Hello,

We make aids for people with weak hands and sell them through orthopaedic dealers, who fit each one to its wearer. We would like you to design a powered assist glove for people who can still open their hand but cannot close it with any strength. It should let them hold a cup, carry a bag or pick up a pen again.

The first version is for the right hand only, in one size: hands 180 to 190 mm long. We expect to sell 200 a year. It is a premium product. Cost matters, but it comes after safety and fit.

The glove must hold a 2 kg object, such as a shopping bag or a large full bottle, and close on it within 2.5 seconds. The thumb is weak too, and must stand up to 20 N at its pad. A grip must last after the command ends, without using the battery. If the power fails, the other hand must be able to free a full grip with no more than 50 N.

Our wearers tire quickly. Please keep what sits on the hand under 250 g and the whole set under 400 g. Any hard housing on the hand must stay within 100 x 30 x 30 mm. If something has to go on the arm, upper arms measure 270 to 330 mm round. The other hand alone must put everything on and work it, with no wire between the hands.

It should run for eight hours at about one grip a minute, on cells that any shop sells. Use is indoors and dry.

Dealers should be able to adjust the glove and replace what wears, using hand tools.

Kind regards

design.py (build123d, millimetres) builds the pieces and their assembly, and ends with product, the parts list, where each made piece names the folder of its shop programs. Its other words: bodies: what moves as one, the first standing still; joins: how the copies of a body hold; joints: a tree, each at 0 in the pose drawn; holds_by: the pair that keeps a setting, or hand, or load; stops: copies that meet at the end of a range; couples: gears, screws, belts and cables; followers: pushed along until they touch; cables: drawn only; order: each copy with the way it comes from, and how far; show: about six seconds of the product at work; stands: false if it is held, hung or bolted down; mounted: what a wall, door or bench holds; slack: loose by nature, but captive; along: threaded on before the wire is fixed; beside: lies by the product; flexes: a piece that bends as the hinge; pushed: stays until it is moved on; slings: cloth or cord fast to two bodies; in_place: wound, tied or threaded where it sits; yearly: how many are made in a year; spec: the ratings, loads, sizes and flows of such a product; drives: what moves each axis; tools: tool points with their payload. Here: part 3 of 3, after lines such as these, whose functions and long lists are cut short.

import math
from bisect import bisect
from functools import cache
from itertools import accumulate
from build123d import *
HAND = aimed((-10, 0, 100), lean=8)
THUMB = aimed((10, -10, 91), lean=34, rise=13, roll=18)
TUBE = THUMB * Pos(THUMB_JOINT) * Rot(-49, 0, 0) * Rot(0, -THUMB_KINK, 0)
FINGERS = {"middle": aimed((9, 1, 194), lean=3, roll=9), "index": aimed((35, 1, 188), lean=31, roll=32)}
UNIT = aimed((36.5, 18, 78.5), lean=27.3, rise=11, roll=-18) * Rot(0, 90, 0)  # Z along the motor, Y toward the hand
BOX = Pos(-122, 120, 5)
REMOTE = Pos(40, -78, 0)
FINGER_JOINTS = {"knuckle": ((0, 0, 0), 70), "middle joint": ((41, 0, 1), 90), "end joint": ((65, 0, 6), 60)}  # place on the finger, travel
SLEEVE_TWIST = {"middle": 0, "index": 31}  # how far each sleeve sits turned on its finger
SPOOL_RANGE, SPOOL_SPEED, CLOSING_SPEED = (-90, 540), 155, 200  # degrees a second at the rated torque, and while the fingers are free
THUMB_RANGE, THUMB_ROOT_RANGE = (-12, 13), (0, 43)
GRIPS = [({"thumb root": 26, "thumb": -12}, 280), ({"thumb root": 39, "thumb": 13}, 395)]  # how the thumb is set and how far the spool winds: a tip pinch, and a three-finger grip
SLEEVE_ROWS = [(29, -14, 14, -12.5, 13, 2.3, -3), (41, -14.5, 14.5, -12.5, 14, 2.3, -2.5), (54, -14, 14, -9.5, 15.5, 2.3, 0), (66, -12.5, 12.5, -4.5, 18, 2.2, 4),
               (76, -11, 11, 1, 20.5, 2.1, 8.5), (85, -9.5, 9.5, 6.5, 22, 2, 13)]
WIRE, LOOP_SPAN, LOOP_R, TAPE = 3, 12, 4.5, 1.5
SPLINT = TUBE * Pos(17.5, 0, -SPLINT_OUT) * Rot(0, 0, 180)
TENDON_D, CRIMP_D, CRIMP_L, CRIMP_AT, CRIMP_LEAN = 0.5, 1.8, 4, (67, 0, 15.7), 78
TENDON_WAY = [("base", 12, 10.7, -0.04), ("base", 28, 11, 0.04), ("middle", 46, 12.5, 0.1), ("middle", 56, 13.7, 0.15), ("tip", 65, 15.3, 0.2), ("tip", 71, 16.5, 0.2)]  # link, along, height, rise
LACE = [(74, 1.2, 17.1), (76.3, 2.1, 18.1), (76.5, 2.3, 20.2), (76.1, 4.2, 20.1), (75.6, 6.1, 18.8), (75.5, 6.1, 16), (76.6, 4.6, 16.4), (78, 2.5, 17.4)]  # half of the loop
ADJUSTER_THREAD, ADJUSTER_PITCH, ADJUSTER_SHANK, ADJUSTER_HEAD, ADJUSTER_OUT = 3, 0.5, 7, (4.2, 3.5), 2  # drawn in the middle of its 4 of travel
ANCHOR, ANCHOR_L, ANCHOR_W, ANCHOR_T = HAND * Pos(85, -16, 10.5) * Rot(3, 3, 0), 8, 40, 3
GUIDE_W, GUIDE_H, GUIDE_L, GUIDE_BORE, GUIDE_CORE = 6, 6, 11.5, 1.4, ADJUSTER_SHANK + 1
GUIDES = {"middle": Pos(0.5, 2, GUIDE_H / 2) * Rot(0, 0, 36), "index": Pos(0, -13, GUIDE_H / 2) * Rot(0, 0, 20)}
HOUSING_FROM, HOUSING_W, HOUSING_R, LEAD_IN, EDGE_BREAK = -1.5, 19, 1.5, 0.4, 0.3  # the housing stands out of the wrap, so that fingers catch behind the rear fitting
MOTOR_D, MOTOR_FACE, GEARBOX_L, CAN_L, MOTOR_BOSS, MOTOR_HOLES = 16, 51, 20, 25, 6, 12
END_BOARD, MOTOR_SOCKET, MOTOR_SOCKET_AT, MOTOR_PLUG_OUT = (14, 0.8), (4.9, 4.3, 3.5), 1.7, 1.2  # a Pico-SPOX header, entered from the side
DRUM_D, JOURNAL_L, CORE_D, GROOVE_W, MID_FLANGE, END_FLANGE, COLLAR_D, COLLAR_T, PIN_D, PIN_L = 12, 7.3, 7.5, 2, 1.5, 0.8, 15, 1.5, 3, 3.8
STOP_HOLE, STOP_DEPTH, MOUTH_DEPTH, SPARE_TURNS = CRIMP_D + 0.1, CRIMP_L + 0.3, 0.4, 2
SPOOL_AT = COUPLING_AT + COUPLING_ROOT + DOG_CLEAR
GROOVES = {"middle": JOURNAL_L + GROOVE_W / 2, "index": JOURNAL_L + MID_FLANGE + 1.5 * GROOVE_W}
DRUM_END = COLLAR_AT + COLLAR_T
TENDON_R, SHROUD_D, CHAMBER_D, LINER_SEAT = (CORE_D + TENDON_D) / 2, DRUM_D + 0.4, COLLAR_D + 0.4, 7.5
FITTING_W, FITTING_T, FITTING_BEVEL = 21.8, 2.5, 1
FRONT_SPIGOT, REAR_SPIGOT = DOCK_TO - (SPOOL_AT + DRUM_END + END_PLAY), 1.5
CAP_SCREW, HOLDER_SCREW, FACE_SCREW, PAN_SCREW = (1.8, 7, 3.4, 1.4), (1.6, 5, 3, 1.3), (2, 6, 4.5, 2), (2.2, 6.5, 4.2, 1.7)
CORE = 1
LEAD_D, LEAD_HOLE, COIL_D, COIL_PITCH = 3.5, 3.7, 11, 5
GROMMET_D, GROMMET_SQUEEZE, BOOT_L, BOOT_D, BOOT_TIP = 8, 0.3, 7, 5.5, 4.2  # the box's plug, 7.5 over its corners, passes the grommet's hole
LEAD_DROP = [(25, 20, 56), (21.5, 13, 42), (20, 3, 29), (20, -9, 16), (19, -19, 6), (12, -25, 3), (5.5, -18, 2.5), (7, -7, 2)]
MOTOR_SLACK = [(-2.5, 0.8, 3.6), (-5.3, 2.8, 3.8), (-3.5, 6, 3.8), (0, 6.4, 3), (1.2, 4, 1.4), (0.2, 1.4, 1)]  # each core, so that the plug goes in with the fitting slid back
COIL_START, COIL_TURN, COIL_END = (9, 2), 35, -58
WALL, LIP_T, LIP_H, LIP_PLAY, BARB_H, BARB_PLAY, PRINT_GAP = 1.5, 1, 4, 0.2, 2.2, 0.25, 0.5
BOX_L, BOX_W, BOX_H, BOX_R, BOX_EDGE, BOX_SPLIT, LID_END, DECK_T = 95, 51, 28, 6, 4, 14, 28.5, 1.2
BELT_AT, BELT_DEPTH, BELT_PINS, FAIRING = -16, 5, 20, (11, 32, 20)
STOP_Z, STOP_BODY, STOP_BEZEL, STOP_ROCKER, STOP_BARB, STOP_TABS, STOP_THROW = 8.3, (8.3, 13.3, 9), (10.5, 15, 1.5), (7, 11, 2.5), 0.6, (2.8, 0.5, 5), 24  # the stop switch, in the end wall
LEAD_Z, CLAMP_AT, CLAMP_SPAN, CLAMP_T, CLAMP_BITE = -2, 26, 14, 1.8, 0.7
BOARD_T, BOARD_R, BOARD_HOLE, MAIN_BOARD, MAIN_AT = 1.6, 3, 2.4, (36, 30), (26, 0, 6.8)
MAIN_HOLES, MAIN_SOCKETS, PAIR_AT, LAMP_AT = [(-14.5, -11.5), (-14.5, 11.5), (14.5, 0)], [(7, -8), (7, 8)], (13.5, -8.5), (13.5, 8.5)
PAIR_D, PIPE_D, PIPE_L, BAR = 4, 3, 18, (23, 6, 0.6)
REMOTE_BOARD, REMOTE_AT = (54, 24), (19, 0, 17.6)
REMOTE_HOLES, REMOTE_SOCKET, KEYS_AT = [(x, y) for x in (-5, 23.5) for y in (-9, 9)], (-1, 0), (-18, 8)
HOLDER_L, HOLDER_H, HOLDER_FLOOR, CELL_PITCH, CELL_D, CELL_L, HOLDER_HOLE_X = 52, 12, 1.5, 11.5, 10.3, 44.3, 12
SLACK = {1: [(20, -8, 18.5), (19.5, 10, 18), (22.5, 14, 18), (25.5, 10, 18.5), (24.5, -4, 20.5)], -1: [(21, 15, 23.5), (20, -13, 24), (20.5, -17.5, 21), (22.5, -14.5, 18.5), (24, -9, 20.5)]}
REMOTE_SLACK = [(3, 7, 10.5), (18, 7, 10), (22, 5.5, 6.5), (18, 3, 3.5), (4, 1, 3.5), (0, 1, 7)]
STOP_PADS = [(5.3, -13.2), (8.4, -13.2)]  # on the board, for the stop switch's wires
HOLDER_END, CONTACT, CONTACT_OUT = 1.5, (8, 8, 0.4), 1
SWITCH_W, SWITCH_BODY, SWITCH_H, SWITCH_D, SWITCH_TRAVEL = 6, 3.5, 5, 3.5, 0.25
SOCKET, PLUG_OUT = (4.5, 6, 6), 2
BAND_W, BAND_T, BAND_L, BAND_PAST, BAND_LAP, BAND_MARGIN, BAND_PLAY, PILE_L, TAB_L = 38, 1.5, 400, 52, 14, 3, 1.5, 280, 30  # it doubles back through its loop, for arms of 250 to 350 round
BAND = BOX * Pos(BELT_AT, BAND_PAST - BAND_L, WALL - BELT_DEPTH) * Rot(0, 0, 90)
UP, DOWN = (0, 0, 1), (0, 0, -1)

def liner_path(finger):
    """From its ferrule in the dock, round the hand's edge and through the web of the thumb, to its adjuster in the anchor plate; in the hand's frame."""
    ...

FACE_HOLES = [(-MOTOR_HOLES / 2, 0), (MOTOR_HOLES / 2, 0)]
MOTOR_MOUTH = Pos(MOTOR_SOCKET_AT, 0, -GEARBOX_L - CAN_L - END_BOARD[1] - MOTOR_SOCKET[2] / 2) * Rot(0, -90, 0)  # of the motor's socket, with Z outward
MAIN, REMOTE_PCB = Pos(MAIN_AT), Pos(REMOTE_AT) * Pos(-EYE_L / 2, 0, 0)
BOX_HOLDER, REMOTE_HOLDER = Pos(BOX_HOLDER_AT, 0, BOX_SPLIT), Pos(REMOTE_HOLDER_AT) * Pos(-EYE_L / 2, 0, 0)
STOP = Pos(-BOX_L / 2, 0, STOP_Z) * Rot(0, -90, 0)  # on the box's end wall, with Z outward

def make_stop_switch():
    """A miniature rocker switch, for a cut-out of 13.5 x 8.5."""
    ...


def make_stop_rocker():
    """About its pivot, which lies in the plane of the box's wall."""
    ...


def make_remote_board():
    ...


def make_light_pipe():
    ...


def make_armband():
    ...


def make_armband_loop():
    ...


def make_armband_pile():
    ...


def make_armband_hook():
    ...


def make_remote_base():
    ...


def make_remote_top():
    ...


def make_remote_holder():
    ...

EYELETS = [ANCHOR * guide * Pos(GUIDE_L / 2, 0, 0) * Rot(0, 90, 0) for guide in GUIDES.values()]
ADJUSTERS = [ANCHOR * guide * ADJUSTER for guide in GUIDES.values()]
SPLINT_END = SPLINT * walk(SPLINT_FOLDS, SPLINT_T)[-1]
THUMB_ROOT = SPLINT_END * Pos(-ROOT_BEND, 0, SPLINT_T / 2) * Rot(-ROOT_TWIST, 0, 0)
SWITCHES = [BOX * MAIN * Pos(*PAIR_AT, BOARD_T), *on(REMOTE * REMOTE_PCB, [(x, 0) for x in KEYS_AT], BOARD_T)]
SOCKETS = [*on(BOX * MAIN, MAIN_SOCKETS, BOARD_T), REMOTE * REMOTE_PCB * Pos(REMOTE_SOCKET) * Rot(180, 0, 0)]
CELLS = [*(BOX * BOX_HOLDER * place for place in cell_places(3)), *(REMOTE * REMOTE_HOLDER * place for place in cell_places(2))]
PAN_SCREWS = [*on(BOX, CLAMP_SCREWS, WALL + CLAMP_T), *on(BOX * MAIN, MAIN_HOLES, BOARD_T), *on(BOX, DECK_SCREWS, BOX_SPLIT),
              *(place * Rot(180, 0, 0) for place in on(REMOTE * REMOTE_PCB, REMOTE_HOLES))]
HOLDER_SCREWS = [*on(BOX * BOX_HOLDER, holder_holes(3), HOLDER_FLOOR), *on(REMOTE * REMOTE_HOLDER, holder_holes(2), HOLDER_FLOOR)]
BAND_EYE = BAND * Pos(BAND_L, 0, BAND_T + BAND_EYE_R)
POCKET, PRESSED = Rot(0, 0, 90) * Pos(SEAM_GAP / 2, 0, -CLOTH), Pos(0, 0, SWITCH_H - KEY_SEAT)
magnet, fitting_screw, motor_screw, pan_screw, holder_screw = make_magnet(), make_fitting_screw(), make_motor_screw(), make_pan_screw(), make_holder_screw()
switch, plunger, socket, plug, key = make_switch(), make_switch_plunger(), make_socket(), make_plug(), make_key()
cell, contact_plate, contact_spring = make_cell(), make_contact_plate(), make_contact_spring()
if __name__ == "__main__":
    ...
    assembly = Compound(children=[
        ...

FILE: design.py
        BOX * MAIN * Pos(*LAMP_AT, BOX_H + BAR[2] - MAIN_AT[2]) * make_light_pipe(),  # Light pipe-1
        BAND * make_armband(),  # Armband-1
        BAND_EYE * Pos(LOOP_SPAN / 2, 0, 0) * Rot(0, 0, -90) * make_armband_loop(),  # Armband loop-1
        BAND * Pos(BAND_MARGIN + TAB_L / 2, 0, BAND_T) * make_armband_hook(),  # Armband hook-1
        BAND * Pos(2 * BAND_MARGIN + TAB_L + PILE_L / 2, 0, BAND_T) * make_armband_pile(),  # Armband pile-1
        BOX * STOP * make_stop_switch(),  # Stop switch-1
        BOX * STOP * Rot(-STOP_THROW / 2, 0, 0) * make_stop_rocker(),  # Stop rocker-1
        REMOTE * make_remote_base(),  # Remote base-1
        REMOTE * make_remote_top(),  # Remote top-1
        REMOTE * REMOTE_PCB * make_remote_board(),  # Remote board-1
        REMOTE * REMOTE_HOLDER * make_remote_holder(),  # Remote holder-1
        *[place * PRESSED * key for place in SWITCHES[1:]],  # Key
        *[place * switch for place in SWITCHES],  # Switch
        *[place * plunger for place in SWITCHES],  # Switch plunger
        *[place * socket for place in SOCKETS],  # Socket
        *[place * plug for place in SOCKETS],  # Plug
        *[place * cell for place in CELLS[:3]],  # Cell
        *[place * cell for place in CELLS[3:]],  # Remote cell
        *[place * contact_plate for place in CELLS[:3]],  # Box contact
        *[place * contact_spring for place in CELLS[:3]],  # Box spring
        *[place * contact_plate for place in CELLS[3:]],  # Remote contact
        *[place * contact_spring for place in CELLS[3:]],  # Remote spring
        *[place * pan_screw for place in PAN_SCREWS],  # Pan screw
        *[place * holder_screw for place in HOLDER_SCREWS],  # Holder screw
    ])


def point(frame, *at):
    return [round(v, 3) for v in (frame * Pos(*at)).position]


def way(frame, *along):
    return [round(v, 5) for v in ((frame * Pos(*along)).position - frame.position).normalized()]


def copies(name, *numbers):
    return [f"{name}-{n}" for n in numbers]


def put(names, frame, along, travel):
    return {"put": [names] if isinstance(names, str) else names, "from": way(frame, *along), "travel": travel}


def made(finish, material, *names):
    return {name: {"folder": name.lower().replace(" ", "_"), "material": material, "finish": finish} for name in names}


def bought(what, finish, material, *names, **more):
    return {name: {"bought": what, "finish": finish, "material": material, **more} for name in names}


def own_thread(size, pitch):
    return [{"male": True, "d": size[0], "pitch": -pitch, "from": [0, 0, (size[0] - size[2]) / 2], "to": [0, 0, -size[1]]}]


def wire(d, finish, frame, points, body="hand"):
    """A wire through the points, on one body."""
    near = [(points[max(k - 1, 0)], points[min(k + 1, len(points) - 1)]) for k in range(len(points))]
    return {"d": d, "finish": finish, "through": [[body, point(frame, *p), way(frame, *(Vector(b) - Vector(a)))] for p, (a, b) in zip(points, near)]}


def lead_course():
    r, (x, y), end = (COIL_D - LEAD_D) / 2, COIL_START, BOX.position.Y
    with BuildLine() as course:
        FilletPolyline((x, y, COIL_D / 2), (x, end, COIL_D / 2), (COIL_END, end, COIL_D / 2), radius=COIL_TURN)
    axis = course.wire()
    count = 4 * round(axis.length / COIL_PITCH)
    coil = [axis @ (k / count) + Vector(0, 0, -r * math.cos(k * math.pi / 2)) + (axis % (k / count)).cross(Vector(0, 0, r * math.sin(k * math.pi / 2))) for k in range(count + 1)]
    return [*(point(UNIT, 0, 0, z) for z in (HOUSING_FROM + REAR_SPIGOT, HOUSING_FROM - FITTING_T - 2, HOUSING_FROM - FITTING_T - BOOT_L - 1)), *LEAD_DROP, *map(tuple, coil),
            *(point(BOX, along, 0, LEAD_Z) for along in (BOX_L / 2 + 4, FAIRING[1] + 3, CLAMP_AT)), point(BOX, CLAMP_AT - 5, -1.2, LEAD_Z)]


def cores(side, colour):
    """One pole's wires: from the motor's plug through the lead to the box's, and from each cell holder to its plug, with slack to plug it in while the case is open."""
    top, mouth = MAIN_AT[2] + BOARD_T + SOCKET[2] + PLUG_OUT, MOTOR_FACE + MOTOR_MOUTH.position.Z
    (x, cells_y), (_, motor_y) = ((MAIN_AT[0] + a, b - side) for a, b in MAIN_SOCKETS)
    (box_x, _, box_z), (remote_x, _, remote_z) = (holder.position + Vector(0, 0, HOLDER_FLOOR + CELL_D / 2) for holder in (BOX_HOLDER, REMOTE_HOLDER))
    contact, out, plug_x, apart = HOLDER_L / 2 - HOLDER_END, HOLDER_L / 2 + 1, REMOTE_PCB.position.X + REMOTE_SOCKET[0], side * 0.6
    from_motor = [point(UNIT, *at) for at in ((MOTOR_SOCKET_AT - MOTOR_PLUG_OUT, apart, mouth), *((x, side * y, z) for x, y, z in MOTOR_SLACK))]
    to_plug = [point(BOX, *at) for at in ((15.5 + apart, 0, 0), (16 + apart, 5, 3.8), (20, 12.3 - apart, 4), (28, 13.5 - apart, 4), (x, 19 - apart, 8), (x, 18 - apart, top + 2),
                                          (x, motor_y + 4, top + 5 + apart), (x, motor_y, top + 2), (x, motor_y, top))]
    from_cells = [(box_x + side * along, -side * CELL_PITCH, box_z) for along in (contact, out)]
    if side < 0:  # the minus lead comes from the far end, along the holder's side
        from_cells += [(box_x + along, y, box_z) for along, y in ((-out - 3, 16), (-out, 20.5), (0, 20.5), (out, 20.5))]
    from_cells += SLACK[side]
    in_remote = [(plug_x + along, -side * y, z) for along, y, z in REMOTE_SLACK]
    return [wire(CORE, colour, Pos(), [*from_motor, *lead_course(), *to_plug]),
            wire(CORE, colour, BOX, [*from_cells, (LID_END - 1, cells_y, top + 5.5), (LID_END + WALL, cells_y, top + 5), (x, cells_y, top + 2), (x, cells_y, top)]),
            wire(CORE, colour, REMOTE, [*((remote_x + along, -side * CELL_PITCH / 2, remote_z) for along in (contact, out)), *in_remote, (plug_x, -side, REMOTE_AT[2] - SOCKET[2] - PLUG_OUT)])]


def stop_wire(pad, side):
    """From a push-on receptacle on one of the stop switch's tabs, along the box's floor and up into its pad."""
    x, y = MAIN_AT[0] + pad[0], MAIN_AT[1] + pad[1]
    tab, lane = STOP_BODY[2] + STOP_TABS[2] - BOX_L / 2, side * 0.7 - 14
    return wire(CORE, "red plastic", BOX, [(tab - 1, side * STOP_BODY[1] / 4, STOP_Z), (tab + 3, side * STOP_BODY[1] / 4, STOP_Z - 1), (tab + 13, lane + 6, 4), (0, lane, 2.5), (20, lane, 2.5),
                                           (x - 3, lane, 2.8), (x, y, MAIN_AT[2] - 1.5), (x, y, MAIN_AT[2])])


def tendon(finger):
    """Braided UHMWPE, 350 N at break: from its crimp in the spool, twice round the core, through its liner, adjuster and eyelet and under the bands, laced through the cap and back into the crimp there. Both tails are knotted behind their crimps."""
    path, frame, guide = liner_path(finger), FINGERS[finger], ANCHOR * GUIDES[finger]
    drum, steps = UNIT * Pos(0, 0, SPOOL_AT + GROOVES[finger]), 8 * SPARE_TURNS
    through = [["spool", point(drum, x, 0, 0), way(drum, 1, 0, 0)] for x in (STOP_DEPTH - CORE_D / 2 - CRIMP_L / 2, CORE_D / 2 - 1)]
    turns = [drum * Rot(0, 0, 45 * k) * Pos(TENDON_R, 0, TENDON_D * (k - steps + 2) / 8) for k in range(1, steps + 1)]
    through += [["hand", point(place, 0, 0, 0), way(place, 0, 1, 0)] for place in turns]
    through += [["hand", point(HAND, path @ (k / 16)), way(HAND, *(path % (k / 16)))] for k in range(17)]
    through += [["hand", point(guide, GUIDE_L / 2, 0, 0), way(guide, 1, 0, 0)]]
    through += [[f"{finger} {link}", point(frame, x, 0, z), way(frame, 1, 0, rise)] for link, x, z, rise in TENDON_WAY]
    crimp = [tuple((Pos(CRIMP_AT) * Rot(0, CRIMP_LEAN, 0) * Pos(0, 0, z)).position) for z in (CRIMP_L, 0)]
    through += wire(TENDON_D, "", frame, [*((x, -y, z) for x, y, z in LACE), *LACE[::-1], *crimp], f"{finger} tip")["through"]
    return {"d": TENDON_D, "finish": "#2a2420 plastic", "through": through}


BROWN, SKIN, BLACK = "#5e3628 leather", "#d09c88 plastic", "#1c1c1e plastic"
LINKS = ["base", "middle", "tip"]
SLEEVES = {finger: (f"{finger.capitalize()} strip", f"{finger.capitalize()} back") for finger in FINGERS}
FLESH = {finger: [f"{name}-{n}" for name in ("Finger base", "Finger middle", "Fingertip")] for n, finger in enumerate(FINGERS, 1)}
KEYS = {"pair": "Pair button-1", "grip": "Key-1", "release": "Key-2"}
SPOOL_SPAN = SPOOL_RANGE[1] - SPOOL_RANGE[0]
# The motor gives 2.35 mN m/A, which is 0.525 N m/A after 406:1 at 55%; it idles at 0.05 A. Cells, switch, fuse, bridge, shunt and lead add 0.66 ohm to its winding.
VOLTS, MOTOR_OHMS, TRIP_AMPS, RATED_TORQUE, TRIP_TORQUE = 3.6, 0.6, 0.93, 0.4, 0.46
MOTOR = f"coreless planetary gear motor 16 mm with back-drive lock and 2-pole header, {VOLTS} V 2.6 W, {MOTOR_OHMS} ohm, 406:1, {RATED_TORQUE} N m at 26 rpm and 0.81 A, gearbox 0.55 N m peak, 3 mm D shaft"
ROCKER = "miniature rocker switch 15 x 10.5, latching on-off, 24 V 3 A"
SWITCH = "tactile switch 6 x 6 x 5, surface mount, 4 N, 12 V 50 mA"
HOLDERS = {n: f"cell holder {n} x AAA with contacts and leads" for n in (2, 3)}

product = {
    "name": "Tendon-driven grasp-assist glove",
    "yearly": 200,
    "pieces": {
        **made(BROWN, "leather", "Palm", "Back", "Thumb mound", "Thumb back", "Thumb tube", *SLEEVES["middle"], *SLEEVES["index"], "Flap", "Flap tab", "Loop keeper", "Motor wrap"),
        **made("black fabric", "fabric", "Hook tape", "Pile tape", "Splint pocket", "Tip pocket", "Cap lining", "Armband", "Armband hook", "Armband pile"),
        **made("stainless steel", "stainless steel 304", "Flap loop", "Armband loop"),
        **made("aluminium", "aluminium 5052-H32", "Splint", "Splint saddle"),
        **made("polished aluminium", "aluminium 6061-T6", "Front fitting", "Rear fitting"),
        **made("stainless steel", "stainless steel 303", "Spool"),
        **made("brass", "brass C360", "Coupling"),
        **made(BLACK, "PA12", "Anchor plate", "Dock", "Motor housing", "Box base", "Box top", "Box lid", "Lead clamp", "Remote base", "Remote top"),
        **made("grey plastic", "PA12", "Pair button", "Key"),
        **made("clear", "acrylic", "Light pipe"),
        **made("green", "FR4", "Main board", "Remote board"),
        **bought("wearer's right hand, size M", SKIN, "silicone", "Hand", "Thumb base", "Thumb", "Finger base", "Finger middle", "Fingertip", prop=True),
        **bought(MOTOR, "steel", "steel", "Gear motor", grams=33, threads=[{"male": False, "d": 2, "pitch": 0.4, "from": [*at, 0], "to": [*at, -4]} for at in FACE_HOLES]),
        **bought(MOTOR, "steel", "steel", "Motor shaft"),
        **bought("sintered bronze bush 12 x 14 x 4", "bronze", "sintered bronze", "Hub bush"),
        **bought("sintered bronze bush 3 x 6 x 4", "bronze", "sintered bronze", "Pin bush"),
        **bought("neodymium magnet 3 x 2, N52", "nickel", "steel", "Magnet"),
        **bought("Bowden sheath 0.8 x 2, PTFE in a steel spiral with a soft jacket", BLACK, "steel", "Middle liner", "Index liner", flexible=True),
        **bought("ceramic thread eyelet 0.8 x 2.5 x 2, polished", "white plastic", "ceramic", "Tendon eyelet"),
        **bought("Bowden ferrule 3.4 x 4.5 for a 2 mm sheath", "nickel", "brass", "Liner ferrule"),
        **bought("Bowden barrel adjuster M3 x 7 for a 2 mm sheath, thread-forming in plastics", "nickel", "brass", "Tendon adjuster",
                 threads=[{"male": True, "d": ADJUSTER_THREAD, "pitch": -ADJUSTER_PITCH, "from": [0, 0, 0], "to": [0, 0, -ADJUSTER_SHANK]}]),
        **bought("solid countersunk rivet DIN 661 3 x 6, aluminium", "aluminium", "aluminium 5052-H32", "Splint rivet", set=True),
        **bought(ROCKER, BLACK, "PA6", "Stop switch"),
        **bought(ROCKER, "#c0281e plastic", "PA6", "Stop rocker"),
        **bought("Molex Pico-SPOX plug, 2 poles, 2.5 A, contacts for AWG 24", "white plastic", "PA6", "Motor plug"),
        "Stop ball": {"bought": "BALL 2"},
        **bought("crimp sleeve 1.8 x 4 for a doubled 0.5 mm line", "nickel", "copper", "Tendon crimp"),
        **bought("strain relief grommet, moulded on the coiled lead, 150 N pull", "black rubber", "TPE", "Lead grommet"),
        **bought("thread-forming screw for plastics 1.8 x 7, countersunk", "stainless steel", "stainless steel 304", "Fitting screw", threads=own_thread(CAP_SCREW, 0.8)),
        **bought("thread-forming screw for plastics 1.6 x 5, countersunk", "zinc steel", "steel", "Holder screw", threads=own_thread(HOLDER_SCREW, 0.65)),
        "Motor screw": {"bought": "ISO10642 M2x6"},  # set with thread locker
        "Pan screw": {"bought": "TAPPING 2.2x6.5"},
        **bought(SWITCH, BLACK, "PBT-GF30", "Switch", "Switch plunger", grams=0.15),
        **bought("JST PH header, 2 poles, 2 A", "white plastic", "PA6", "Socket"),
        **bought("JST PH plug, 2 poles, 2 A", "white plastic", "PA6", "Plug"),
        **bought(HOLDERS[3], BLACK, "PP", "Box holder"),
        **bought(HOLDERS[3], "nickel", "steel", "Box contact", "Box spring"),
        **bought(HOLDERS[2], BLACK, "PP", "Remote holder"),
        **bought(HOLDERS[2], "nickel", "steel", "Remote contact", "Remote spring"),
        **bought("AAA cell, NiMH 1.2 V 800 mAh", "steel", "steel", "Cell", grams=12),
        **bought("AAA cell, alkaline 1.5 V", "steel", "steel", "Remote cell", grams=11.5),
    },
    "bodies": {
        "hand": ["Hand-1"],
        "spool": ["Spool-1", "Coupling-1", "Motor shaft-1", *copies("Tendon crimp", 3, 4)],
        "stop ball": ["Stop ball-1"],
        "thumb root": ["Thumb base-1", "Splint-1", "Splint pocket-1", "Thumb mound-1", "Thumb back-1"],
        "thumb": ["Thumb-1", "Thumb tube-1", "Tip pocket-1"],
        "stop rocker": ["Stop rocker-1"],
        "armband loop": ["Armband loop-1"],
        **{f"{finger} {link}": [FLESH[finger][k], *[f"{name}-1" for name in SLEEVES[finger]] * (link == "middle"), *[f"Cap lining-{n}", f"Tendon crimp-{n}"] * (link == "tip")]
           for n, finger in enumerate(FINGERS, 1) for k, link in enumerate(LINKS)},
        **{f"{name} key": [copy, f"Switch plunger-{n}"] for n, (name, copy) in enumerate(KEYS.items(), 1)},
    },
    "joins": [
        *[[a + "-1", b + "-1", "sew"] for a, b in [
            ("Palm", "Back"), ("Thumb mound", "Palm"), ("Thumb back", "Thumb mound"), ("Flap", "Palm"), ("Flap tab", "Flap"), ("Hook tape", "Flap"), ("Pile tape", "Flap"), ("Loop keeper", "Back"),
            ("Thumb tube", "Thumb mound"), ("Thumb tube", "Thumb back"), ("Splint pocket", "Thumb back"), ("Tip pocket", "Thumb tube"),
            ("Anchor plate", "Palm"), ("Motor wrap", "Back"), ("Armband hook", "Armband"), ("Armband pile", "Armband")]],
        *[[f"{slotted}-1", f"{other}-1", "sew"] for slotted, back in SLEEVES.values() for other in (back, "Palm")],  # a finger's back ends free, and leaves its knuckle room to bend
        *[[rivet, piece, "stake"] for rivet in copies("Splint rivet", 1, 2) for piece in ("Splint-1", "Splint saddle-1")],
        ["Splint saddle-1", "Back-1", "glue"],  # and then stitched on through its holes
        ["Motor wrap-1", "Dock-1", "glue"], ["Light pipe-1", "Box top-1", "glue"], ["Hub bush-1", "Dock-1", "glue"], ["Coupling-1", "Motor shaft-1", "glue"],
        *[[f"Cap lining-{n}", f"{SLEEVES[finger][0]}-1", "sew"] for n, finger in enumerate(FINGERS, 1)],
        *[[f"Tendon eyelet-{n}", "Anchor plate-1", "glue"] for n in (1, 2)],
        *[join for n, finger in enumerate(FINGERS, 1) for join in ([f"Liner ferrule-{n}", f"{finger.capitalize()} liner-1", "crimp"], [f"Liner ferrule-{n}", "Dock-1", "glue"])],
        *[[f"Magnet-{n}", "Dock-1" if n < 5 else "Motor housing-1", "glue"] for n in range(1, 9)],
        *[[f"Magnet-{n + 4}", f"Magnet-{n}", "magnet"] for n in range(1, 5)],
        ["Pin bush-1", "Front fitting-1", "press"], ["Lead grommet-1", "Rear fitting-1", "press"],
        ["Stop switch-1", "Box base-1", "snap"], ["Box lid-1", "Box top-1", "snap"], ["Remote top-1", "Remote base-1", "snap"],
        *[[copy, f"Switch plunger-{n}", "rests"] for n, copy in enumerate(KEYS.values(), 1)],  # each key floats on its plunger, captive under the case
        *[[f"Switch-{n}", "Main board-1" if n < 2 else "Remote board-1", "solder"] for n in (1, 2, 3)],
        *[[f"Socket-{n}", "Main board-1" if n < 3 else "Remote board-1", "solder"] for n in (1, 2, 3)],
        *[[f"Plug-{n}", f"Socket-{n}", "press"] for n in (1, 2, 3)], ["Motor plug-1", "Gear motor-1", "press"],  # held by their contacts and friction lock
    ],
    "joints": [
        {"name": "spool", "type": "hinge", "on": "hand", "moves": "spool", "at": point(UNIT, 0, 0, SPOOL_AT), "axis": way(UNIT, *DOWN), "range": list(SPOOL_RANGE)},
        *[{"name": f"{finger} {joint}", "type": "hinge", "on": f"{finger} {LINKS[k - 1]}" if k else "hand", "moves": f"{finger} {LINKS[k]}", "at": point(frame, *at),
           "axis": way(frame * Rot(SLEEVE_TWIST[finger], 0, 0), 0, -1, 0), "range": [round(travel * end / SPOOL_SPAN, 2) for end in SPOOL_RANGE]}
          for finger, frame in FINGERS.items() for k, (joint, (at, travel)) in enumerate(FINGER_JOINTS.items())],
        {"name": "stop ball", "type": "hinge", "on": "hand", "moves": "stop ball", "at": point(UNIT, 0, 0, SPOOL_AT + DRUM_END), "axis": way(UNIT, *DOWN), "range": [end / 2 for end in SPOOL_RANGE]},
        {"name": "thumb", "type": "hinge", "on": "thumb root", "moves": "thumb", "at": point(TUBE, 0, 0, 0), "axis": way(TUBE, 0, -1, 0), "range": list(THUMB_RANGE), "flexes": "Splint-1"},
        {"name": "thumb root", "type": "hinge", "on": "hand", "moves": "thumb root", "at": point(THUMB_ROOT, 0, 0, 0), "axis": way(THUMB_ROOT, 0, 1, 0), "range": list(THUMB_ROOT_RANGE), "flexes": "Splint-1"},
        {"name": "stop", "type": "hinge", "on": "hand", "moves": "stop rocker", "at": point(BOX * STOP, 0, 0, 0), "axis": way(BOX * STOP, 1, 0, 0), "range": [0, STOP_THROW], "holds_by": ["Stop switch-1", "Stop rocker-1"]},
        {"name": "armband loop", "type": "hinge", "on": "hand", "moves": "armband loop", "at": point(BAND_EYE, 0, 0, 0), "axis": way(BAND_EYE, 0, 1, 0), "slack": True},
        *[{"name": name, "type": "slide", "on": "hand", "moves": f"{name} key", "at": point(place, 0, 0, SWITCH_H), "axis": list(DOWN), "range": [0, SWITCH_TRAVEL]} for name, place in zip(KEYS, SWITCHES)],
    ],
    "couples": [{"follows": f"{finger} {joint}", "drive": "spool", "ratio": travel / SPOOL_SPAN, "cable": True} for finger in FINGERS for joint, (_, travel) in FINGER_JOINTS.items()],
    # The spool takes the ball along to the end of the fitting's race, so no tendon can unwind past its spare turns, with the motor on or off
    "followers": [{"joint": "stop ball", "between": ["Stop ball-1", "Spool-1"], "pushed": True}],
    "stops": [{"joint": "stop ball", "at": end / 2, "between": ["Stop ball-1", "Front fitting-1"]} for end in SPOOL_RANGE],
    # The leather folds across the joints as slings; a finger's strip folds across all three of its joints, and its back across two
    "slings": [*[[copy, "thumb root", "thumb"] for copy in ("Thumb tube-1", "Tip pocket-1")], *[[f"{name}-1", "hand", "thumb root"] for name in ("Thumb mound", "Thumb back")],
               *[[f"{slotted}-1", "hand", f"{finger} base"] for finger, (slotted, _) in SLEEVES.items()],
               *[[f"{name}-1", f"{finger} base", f"{finger} tip"] for finger, pair in SLEEVES.items() for name in pair]],
    "drives": [{"joint": "spool", "by": ["Gear motor-1", "Motor shaft-1"], "rated": RATED_TORQUE, "peak": TRIP_TORQUE, "speed": SPOOL_SPEED}],
    # The payload is an object that lies in the crook of both fingers, 41 from the knuckles: 36 N in each tendon. At a friction of 0.1, liners and eyelets make that 44 N,
    # and the bushes add 0.4 to the spool's radius of 4: 0.39 N m. A fingertip presses with about 7 N.
    "tools": [{"on": "Middle strip-1", "at": point(FINGERS["middle"], FINGER_JOINTS["middle joint"][0][0], 0, SLEEVE_ROWS[1][4]), "payload_kg": 2}],
    # Rails: VBAT, 3.6 V from three NiMH cells, 0.95 A at most, through a resettable fuse, the stop switch (3 A) and a reverse-polarity MOSFET; +3V0, 15 mA, from an MCP1700.
    # Motor: an H-bridge of four 4 A MOSFETs on VBAT, started on a ramp; it reaches the motor by JST PH plug 2 (2 A), the coiled lead (2 x AWG 24, 0.22 mm2) and the motor's plug (2.5 A).
    #   The controller ends a grip at 0.87 A: 0.43 N m, 80 N of tendon at the fingers.
    # Limit: a comparator on the shunt, with no part of the controller in it, trips at 0.93 A (0.46 N m, 86 N) within 4 ms of a stall, and holds both low MOSFETs off until the supply is cut.
    # Hold: the gear motor's back-drive lock keeps the grip without current. Sensors, on analogue inputs: the bridge's 0.1 ohm shunt, and a divider on VBAT; under 3.2 V it only releases. There is no encoder and no fan.
    # Ends: the controller counts the spool's angle from the motor's back EMF, which it has from VBAT and the shunt, and drives the last 60 degrees toward either ball stop at a quarter of the voltage;
    #   so it drives all of the first release after switching on. Release runs until the spool meets its stop, where 0.3 A cuts it off and zeroes the count, and then backs away by one dog.
    #   Pulling the motor off unloads the spool and makes the count wrong. So each move that starts away from the open end first tries the winding sense with 0.2 A for 50 ms:
    #   if the motor turns, no grip loads it, and releases run at 1.6 V at most until the stop has zeroed the count.
    # Stop: the red rocker latches, and breaks the cells' plus line; switched on again, the controller starts afresh, with a release. Otherwise the motor runs only while a key of the remote is held.
    #   The box's key releases; held at start-up, it pairs. Without power, 38 N on the rear fitting or the lead pulls the motor off under the full grip, and frees the spool.
    # Remote: 3 V from two alkaline cells by JST PH plug 3 and a reverse-polarity MOSFET, 10 mA; its two keys are inputs of its radio module.
    "cables": [
        *[tendon(finger) for finger in FINGERS],
        wire(LEAD_D, "black rubber", Pos(), lead_course()),
        *[core for side, colour in ((1, "red plastic"), (-1, "black plastic")) for core in cores(side, colour)],
        *[stop_wire(pad, side) for pad, side in zip(STOP_PADS, (1, -1))],
    ],
    "order": [
        {"put": ["Hand-1"]},
        *[put(copy, FINGERS[finger], (1, 0, 0), 40) for finger in FINGERS for copy in FLESH[finger]],
        put("Thumb base-1", THUMB, (1, 0, 0), 30),
        put("Thumb-1", TUBE, (1, 0, 0), 30),
        {"group": "splint", "steps": [
            {"put": ["Splint-1"]},
            {"put": ["Splint pocket-1"], "along": "Splint-1"},  # from the tip, for it does not pass the paddle
            put("Tip pocket-1", SPLINT, (-1, 0, 0), 15),
            put("Splint saddle-1", SPLINT_END, DOWN, 15),
            put(copies("Splint rivet", 1, 2), SPLINT_END, UP, 8)]},
        put("@splint", SPLINT_END, (0, -0.3, -1), 40),
        put("Thumb mound-1", THUMB, UP, 40),
        put("Thumb back-1", THUMB, DOWN, 40),
        put("Thumb tube-1", TUBE, (1, 0, 0), 60),
        *[put(f"Cap lining-{n}", frame, UP, 10) for n, frame in enumerate(FINGERS.values(), 1)],
        *[put(f"{name}-1", FINGERS[finger], side, 30) for finger, pair in SLEEVES.items() for name, side in zip(pair, (UP, DOWN))],
        {"group": "anchor", "steps": [
            {"put": ["Anchor plate-1"]},
            *[put(f"Tendon eyelet-{n}", place, UP, 5) for n, place in enumerate(EYELETS, 1)],
            *[put(f"Tendon adjuster-{n}", place, UP, 8) for n, place in enumerate(ADJUSTERS, 1)]]},
        put("@anchor", HAND, UP, 20),
        put("Palm-1", HAND, UP, 60),
        put("Back-1", HAND, DOWN, 40),
        {"group": "keeper", "steps": [{"put": ["Flap loop-1"]}, {"put": ["Loop keeper-1"], "in_place": "threaded"}]},
        put("@keeper", HAND, DOWN, 20),
        {"put": ["Flap-1"], "in_place": "threaded"},
        {"put": ["Hook tape-1"], "in_place": "threaded"},
        {"put": ["Pile tape-1"], "in_place": "threaded"},
        put("Flap tab-1", HAND, (0, 1, 0), 10),
        {"group": "dock", "steps": [
            {"put": ["Dock-1"]},
            put(copies("Magnet", 1, 2, 3, 4), UNIT, DOWN, 62),
            put("Hub bush-1", UNIT, DOWN, 65),
            {"group": "spool", "steps": [{"put": ["Spool-1"]}, put(copies("Tendon crimp", 3, 4), UNIT, (-1, 0, 0), 8)]},
            put("@spool", UNIT, UP, 20),
            put("Stop ball-1", UNIT, UP, 6),
            {"group": "front", "steps": [{"put": ["Front fitting-1"]}, put("Pin bush-1", UNIT, DOWN, 6)]},
            put("@front", UNIT, UP, 10),
            put(copies("Fitting screw", 1, 2), UNIT, UP, 10)]},
        put("Motor wrap-1", UNIT, (0, -1, 0), 30),
        put("@dock", UNIT, DOWN, 80),
        # Each ferrule is crimped on its liner on the bench, and is glued into the dock only after the tendon has been hooked out through the open port
        *[step for n, finger in enumerate(FINGERS, 1) for step in (
            {"group": f"{finger} sheath", "steps": [{"put": [f"Liner ferrule-{n}"]}, {"put": [f"{finger.capitalize()} liner-1"], "in_place": "threaded"}]},
            put(f"@{finger} sheath", UNIT, (0, 1, 0), 6))],
        # Each tendon is threaded from the spool to its cap and laced there; with the spool at its stop, both are set to length on the hand form, swaged through the windows and knotted.
        # With the glove turned inside out, the adjusters then match the two fingers to the wearer's
        *[put(f"Tendon crimp-{n}", frame, UP, 10) for n, frame in enumerate(FINGERS.values(), 1)],
        {"group": "motor", "steps": [
            {"put": ["Motor housing-1"]},
            put(copies("Magnet", 5, 6, 7, 8), UNIT, UP, 5),
            put(["Gear motor-1", "Motor shaft-1"], UNIT, DOWN, 65),
            put(copies("Motor screw", 1, 2), UNIT, UP, 8),
            put("Coupling-1", UNIT, UP, 8),
            # The lead comes finished, with its grommet and both plugs; its far end is drawn through the rear fitting first
            {"put": ["Motor plug-1"], "path": [[round(v * far, 3) for v in way(UNIT, *along)] for along, far in (((-1, 0, 0), MOTOR_SOCKET[0]), (DOWN, 10))]},
            {"group": "rear", "steps": [{"put": ["Rear fitting-1"]}, put("Lead grommet-1", UNIT, UP, 14)]},
            put("@rear", UNIT, DOWN, 8),
            put(copies("Fitting screw", 3, 4), UNIT, DOWN, 10)]},
        put("@motor", UNIT, DOWN, 65),

        {"group": "strap", "steps": [
            {"put": ["Armband loop-1"]},
            {"put": ["Armband-1"], "in_place": "threaded"},
            put("Box base-1", BAND, (-1, 0, 0), BAND_L),
            put(["Stop switch-1", "Stop rocker-1"], BOX * STOP, UP, 18),
            put(["Armband hook-1", "Armband pile-1"], BAND, UP, 5),
            put(copies("Fitting screw", 5, 6), BOX, DOWN, 10)]},
        put("@strap", BOX, UP, 40),
        put("Lead clamp-1", BOX, UP, 20),
        put(copies("Pan screw", 1, 2), BOX, UP, 20),
        {"group": "main board", "steps": [{"put": ["Main board-1"]}, put(["Switch-1", "Switch plunger-1"], BOX, UP, 8), put(copies("Socket", 1, 2), BOX, UP, 8)]},
        put("@main board", BOX, UP, 20),
        put(copies("Pan screw", 3, 4, 5), BOX, UP, 20),
        put([*copies("Plug", 1, 2), "Pair button-1"], BOX, UP, 10),
        {"group": "box top", "steps": [
            {"put": ["Box top-1"]},
            put("Light pipe-1", BOX, UP, 20),
            put(["Box holder-1", *copies("Box contact", 1, 2, 3), *copies("Box spring", 1, 2, 3)], BOX, UP, 20),
            put(copies("Holder screw", 1, 2), BOX, UP, 20)]},
        put("@box top", BOX, UP, 30),
        put(copies("Pan screw", 6, 7, 8, 9), BOX, UP, 20),
        put(copies("Cell", 1, 2, 3), BOX, UP, 20),
        put("Box lid-1", BOX, (-1, 0, 0), 80),
        {"group": "remote", "steps": [
            {"put": ["Remote base-1"]},
            put(["Remote holder-1", *copies("Remote contact", 1, 2), *copies("Remote spring", 1, 2)], REMOTE, UP, 20),
            put(copies("Holder screw", 3, 4), REMOTE, UP, 20),
            put(copies("Remote cell", 1, 2), REMOTE, UP, 20),
            {"group": "remote top", "steps": [
                {"put": ["Remote board-1"]},
                *[put([f"Switch-{n}", f"Switch plunger-{n}"], REMOTE, UP, 8) for n in (2, 3)],
                put("Socket-3", REMOTE, DOWN, 8),
                put("Plug-3", REMOTE, DOWN, 8),
                put(copies("Key", 1, 2), REMOTE, UP, 5),
                put("Remote top-1", REMOTE, UP, 20),
                put(copies("Pan screw", 10, 11, 12, 13), REMOTE, DOWN, 10)]},
            put("@remote top", REMOTE, UP, 20)]},
        put("@remote", REMOTE, (0, -1, 0), 30),
    ],
    "show": [{"move": move, "seconds": seconds} for thumb, wound in GRIPS for move, seconds in (
        ({**thumb, "grip": SWITCH_TRAVEL, "release": 0}, 0.5), ({"spool": wound}, wound / CLOSING_SPEED), ({"grip": 0, "release": SWITCH_TRAVEL}, 0.2), ({"spool": 0}, wound / CLOSING_SPEED))],
    "stands": False,
    "mounted": ["Hand-1"],
    "beside": ["Box base-1", "Remote base-1"],
    "spec": {"grams": 320, "volts": VOLTS, "run_hours": 8,  # the mass is an estimate, for glove, battery box and remote without the hand
             "loads": [{"joint": "spool", "newton_metres": TRIP_TORQUE}, {"on": "Splint-1", "newtons": 20, "way": way(SPLINT, *DOWN), "at": point(SPLINT, 0, 0, 0)}]},
}
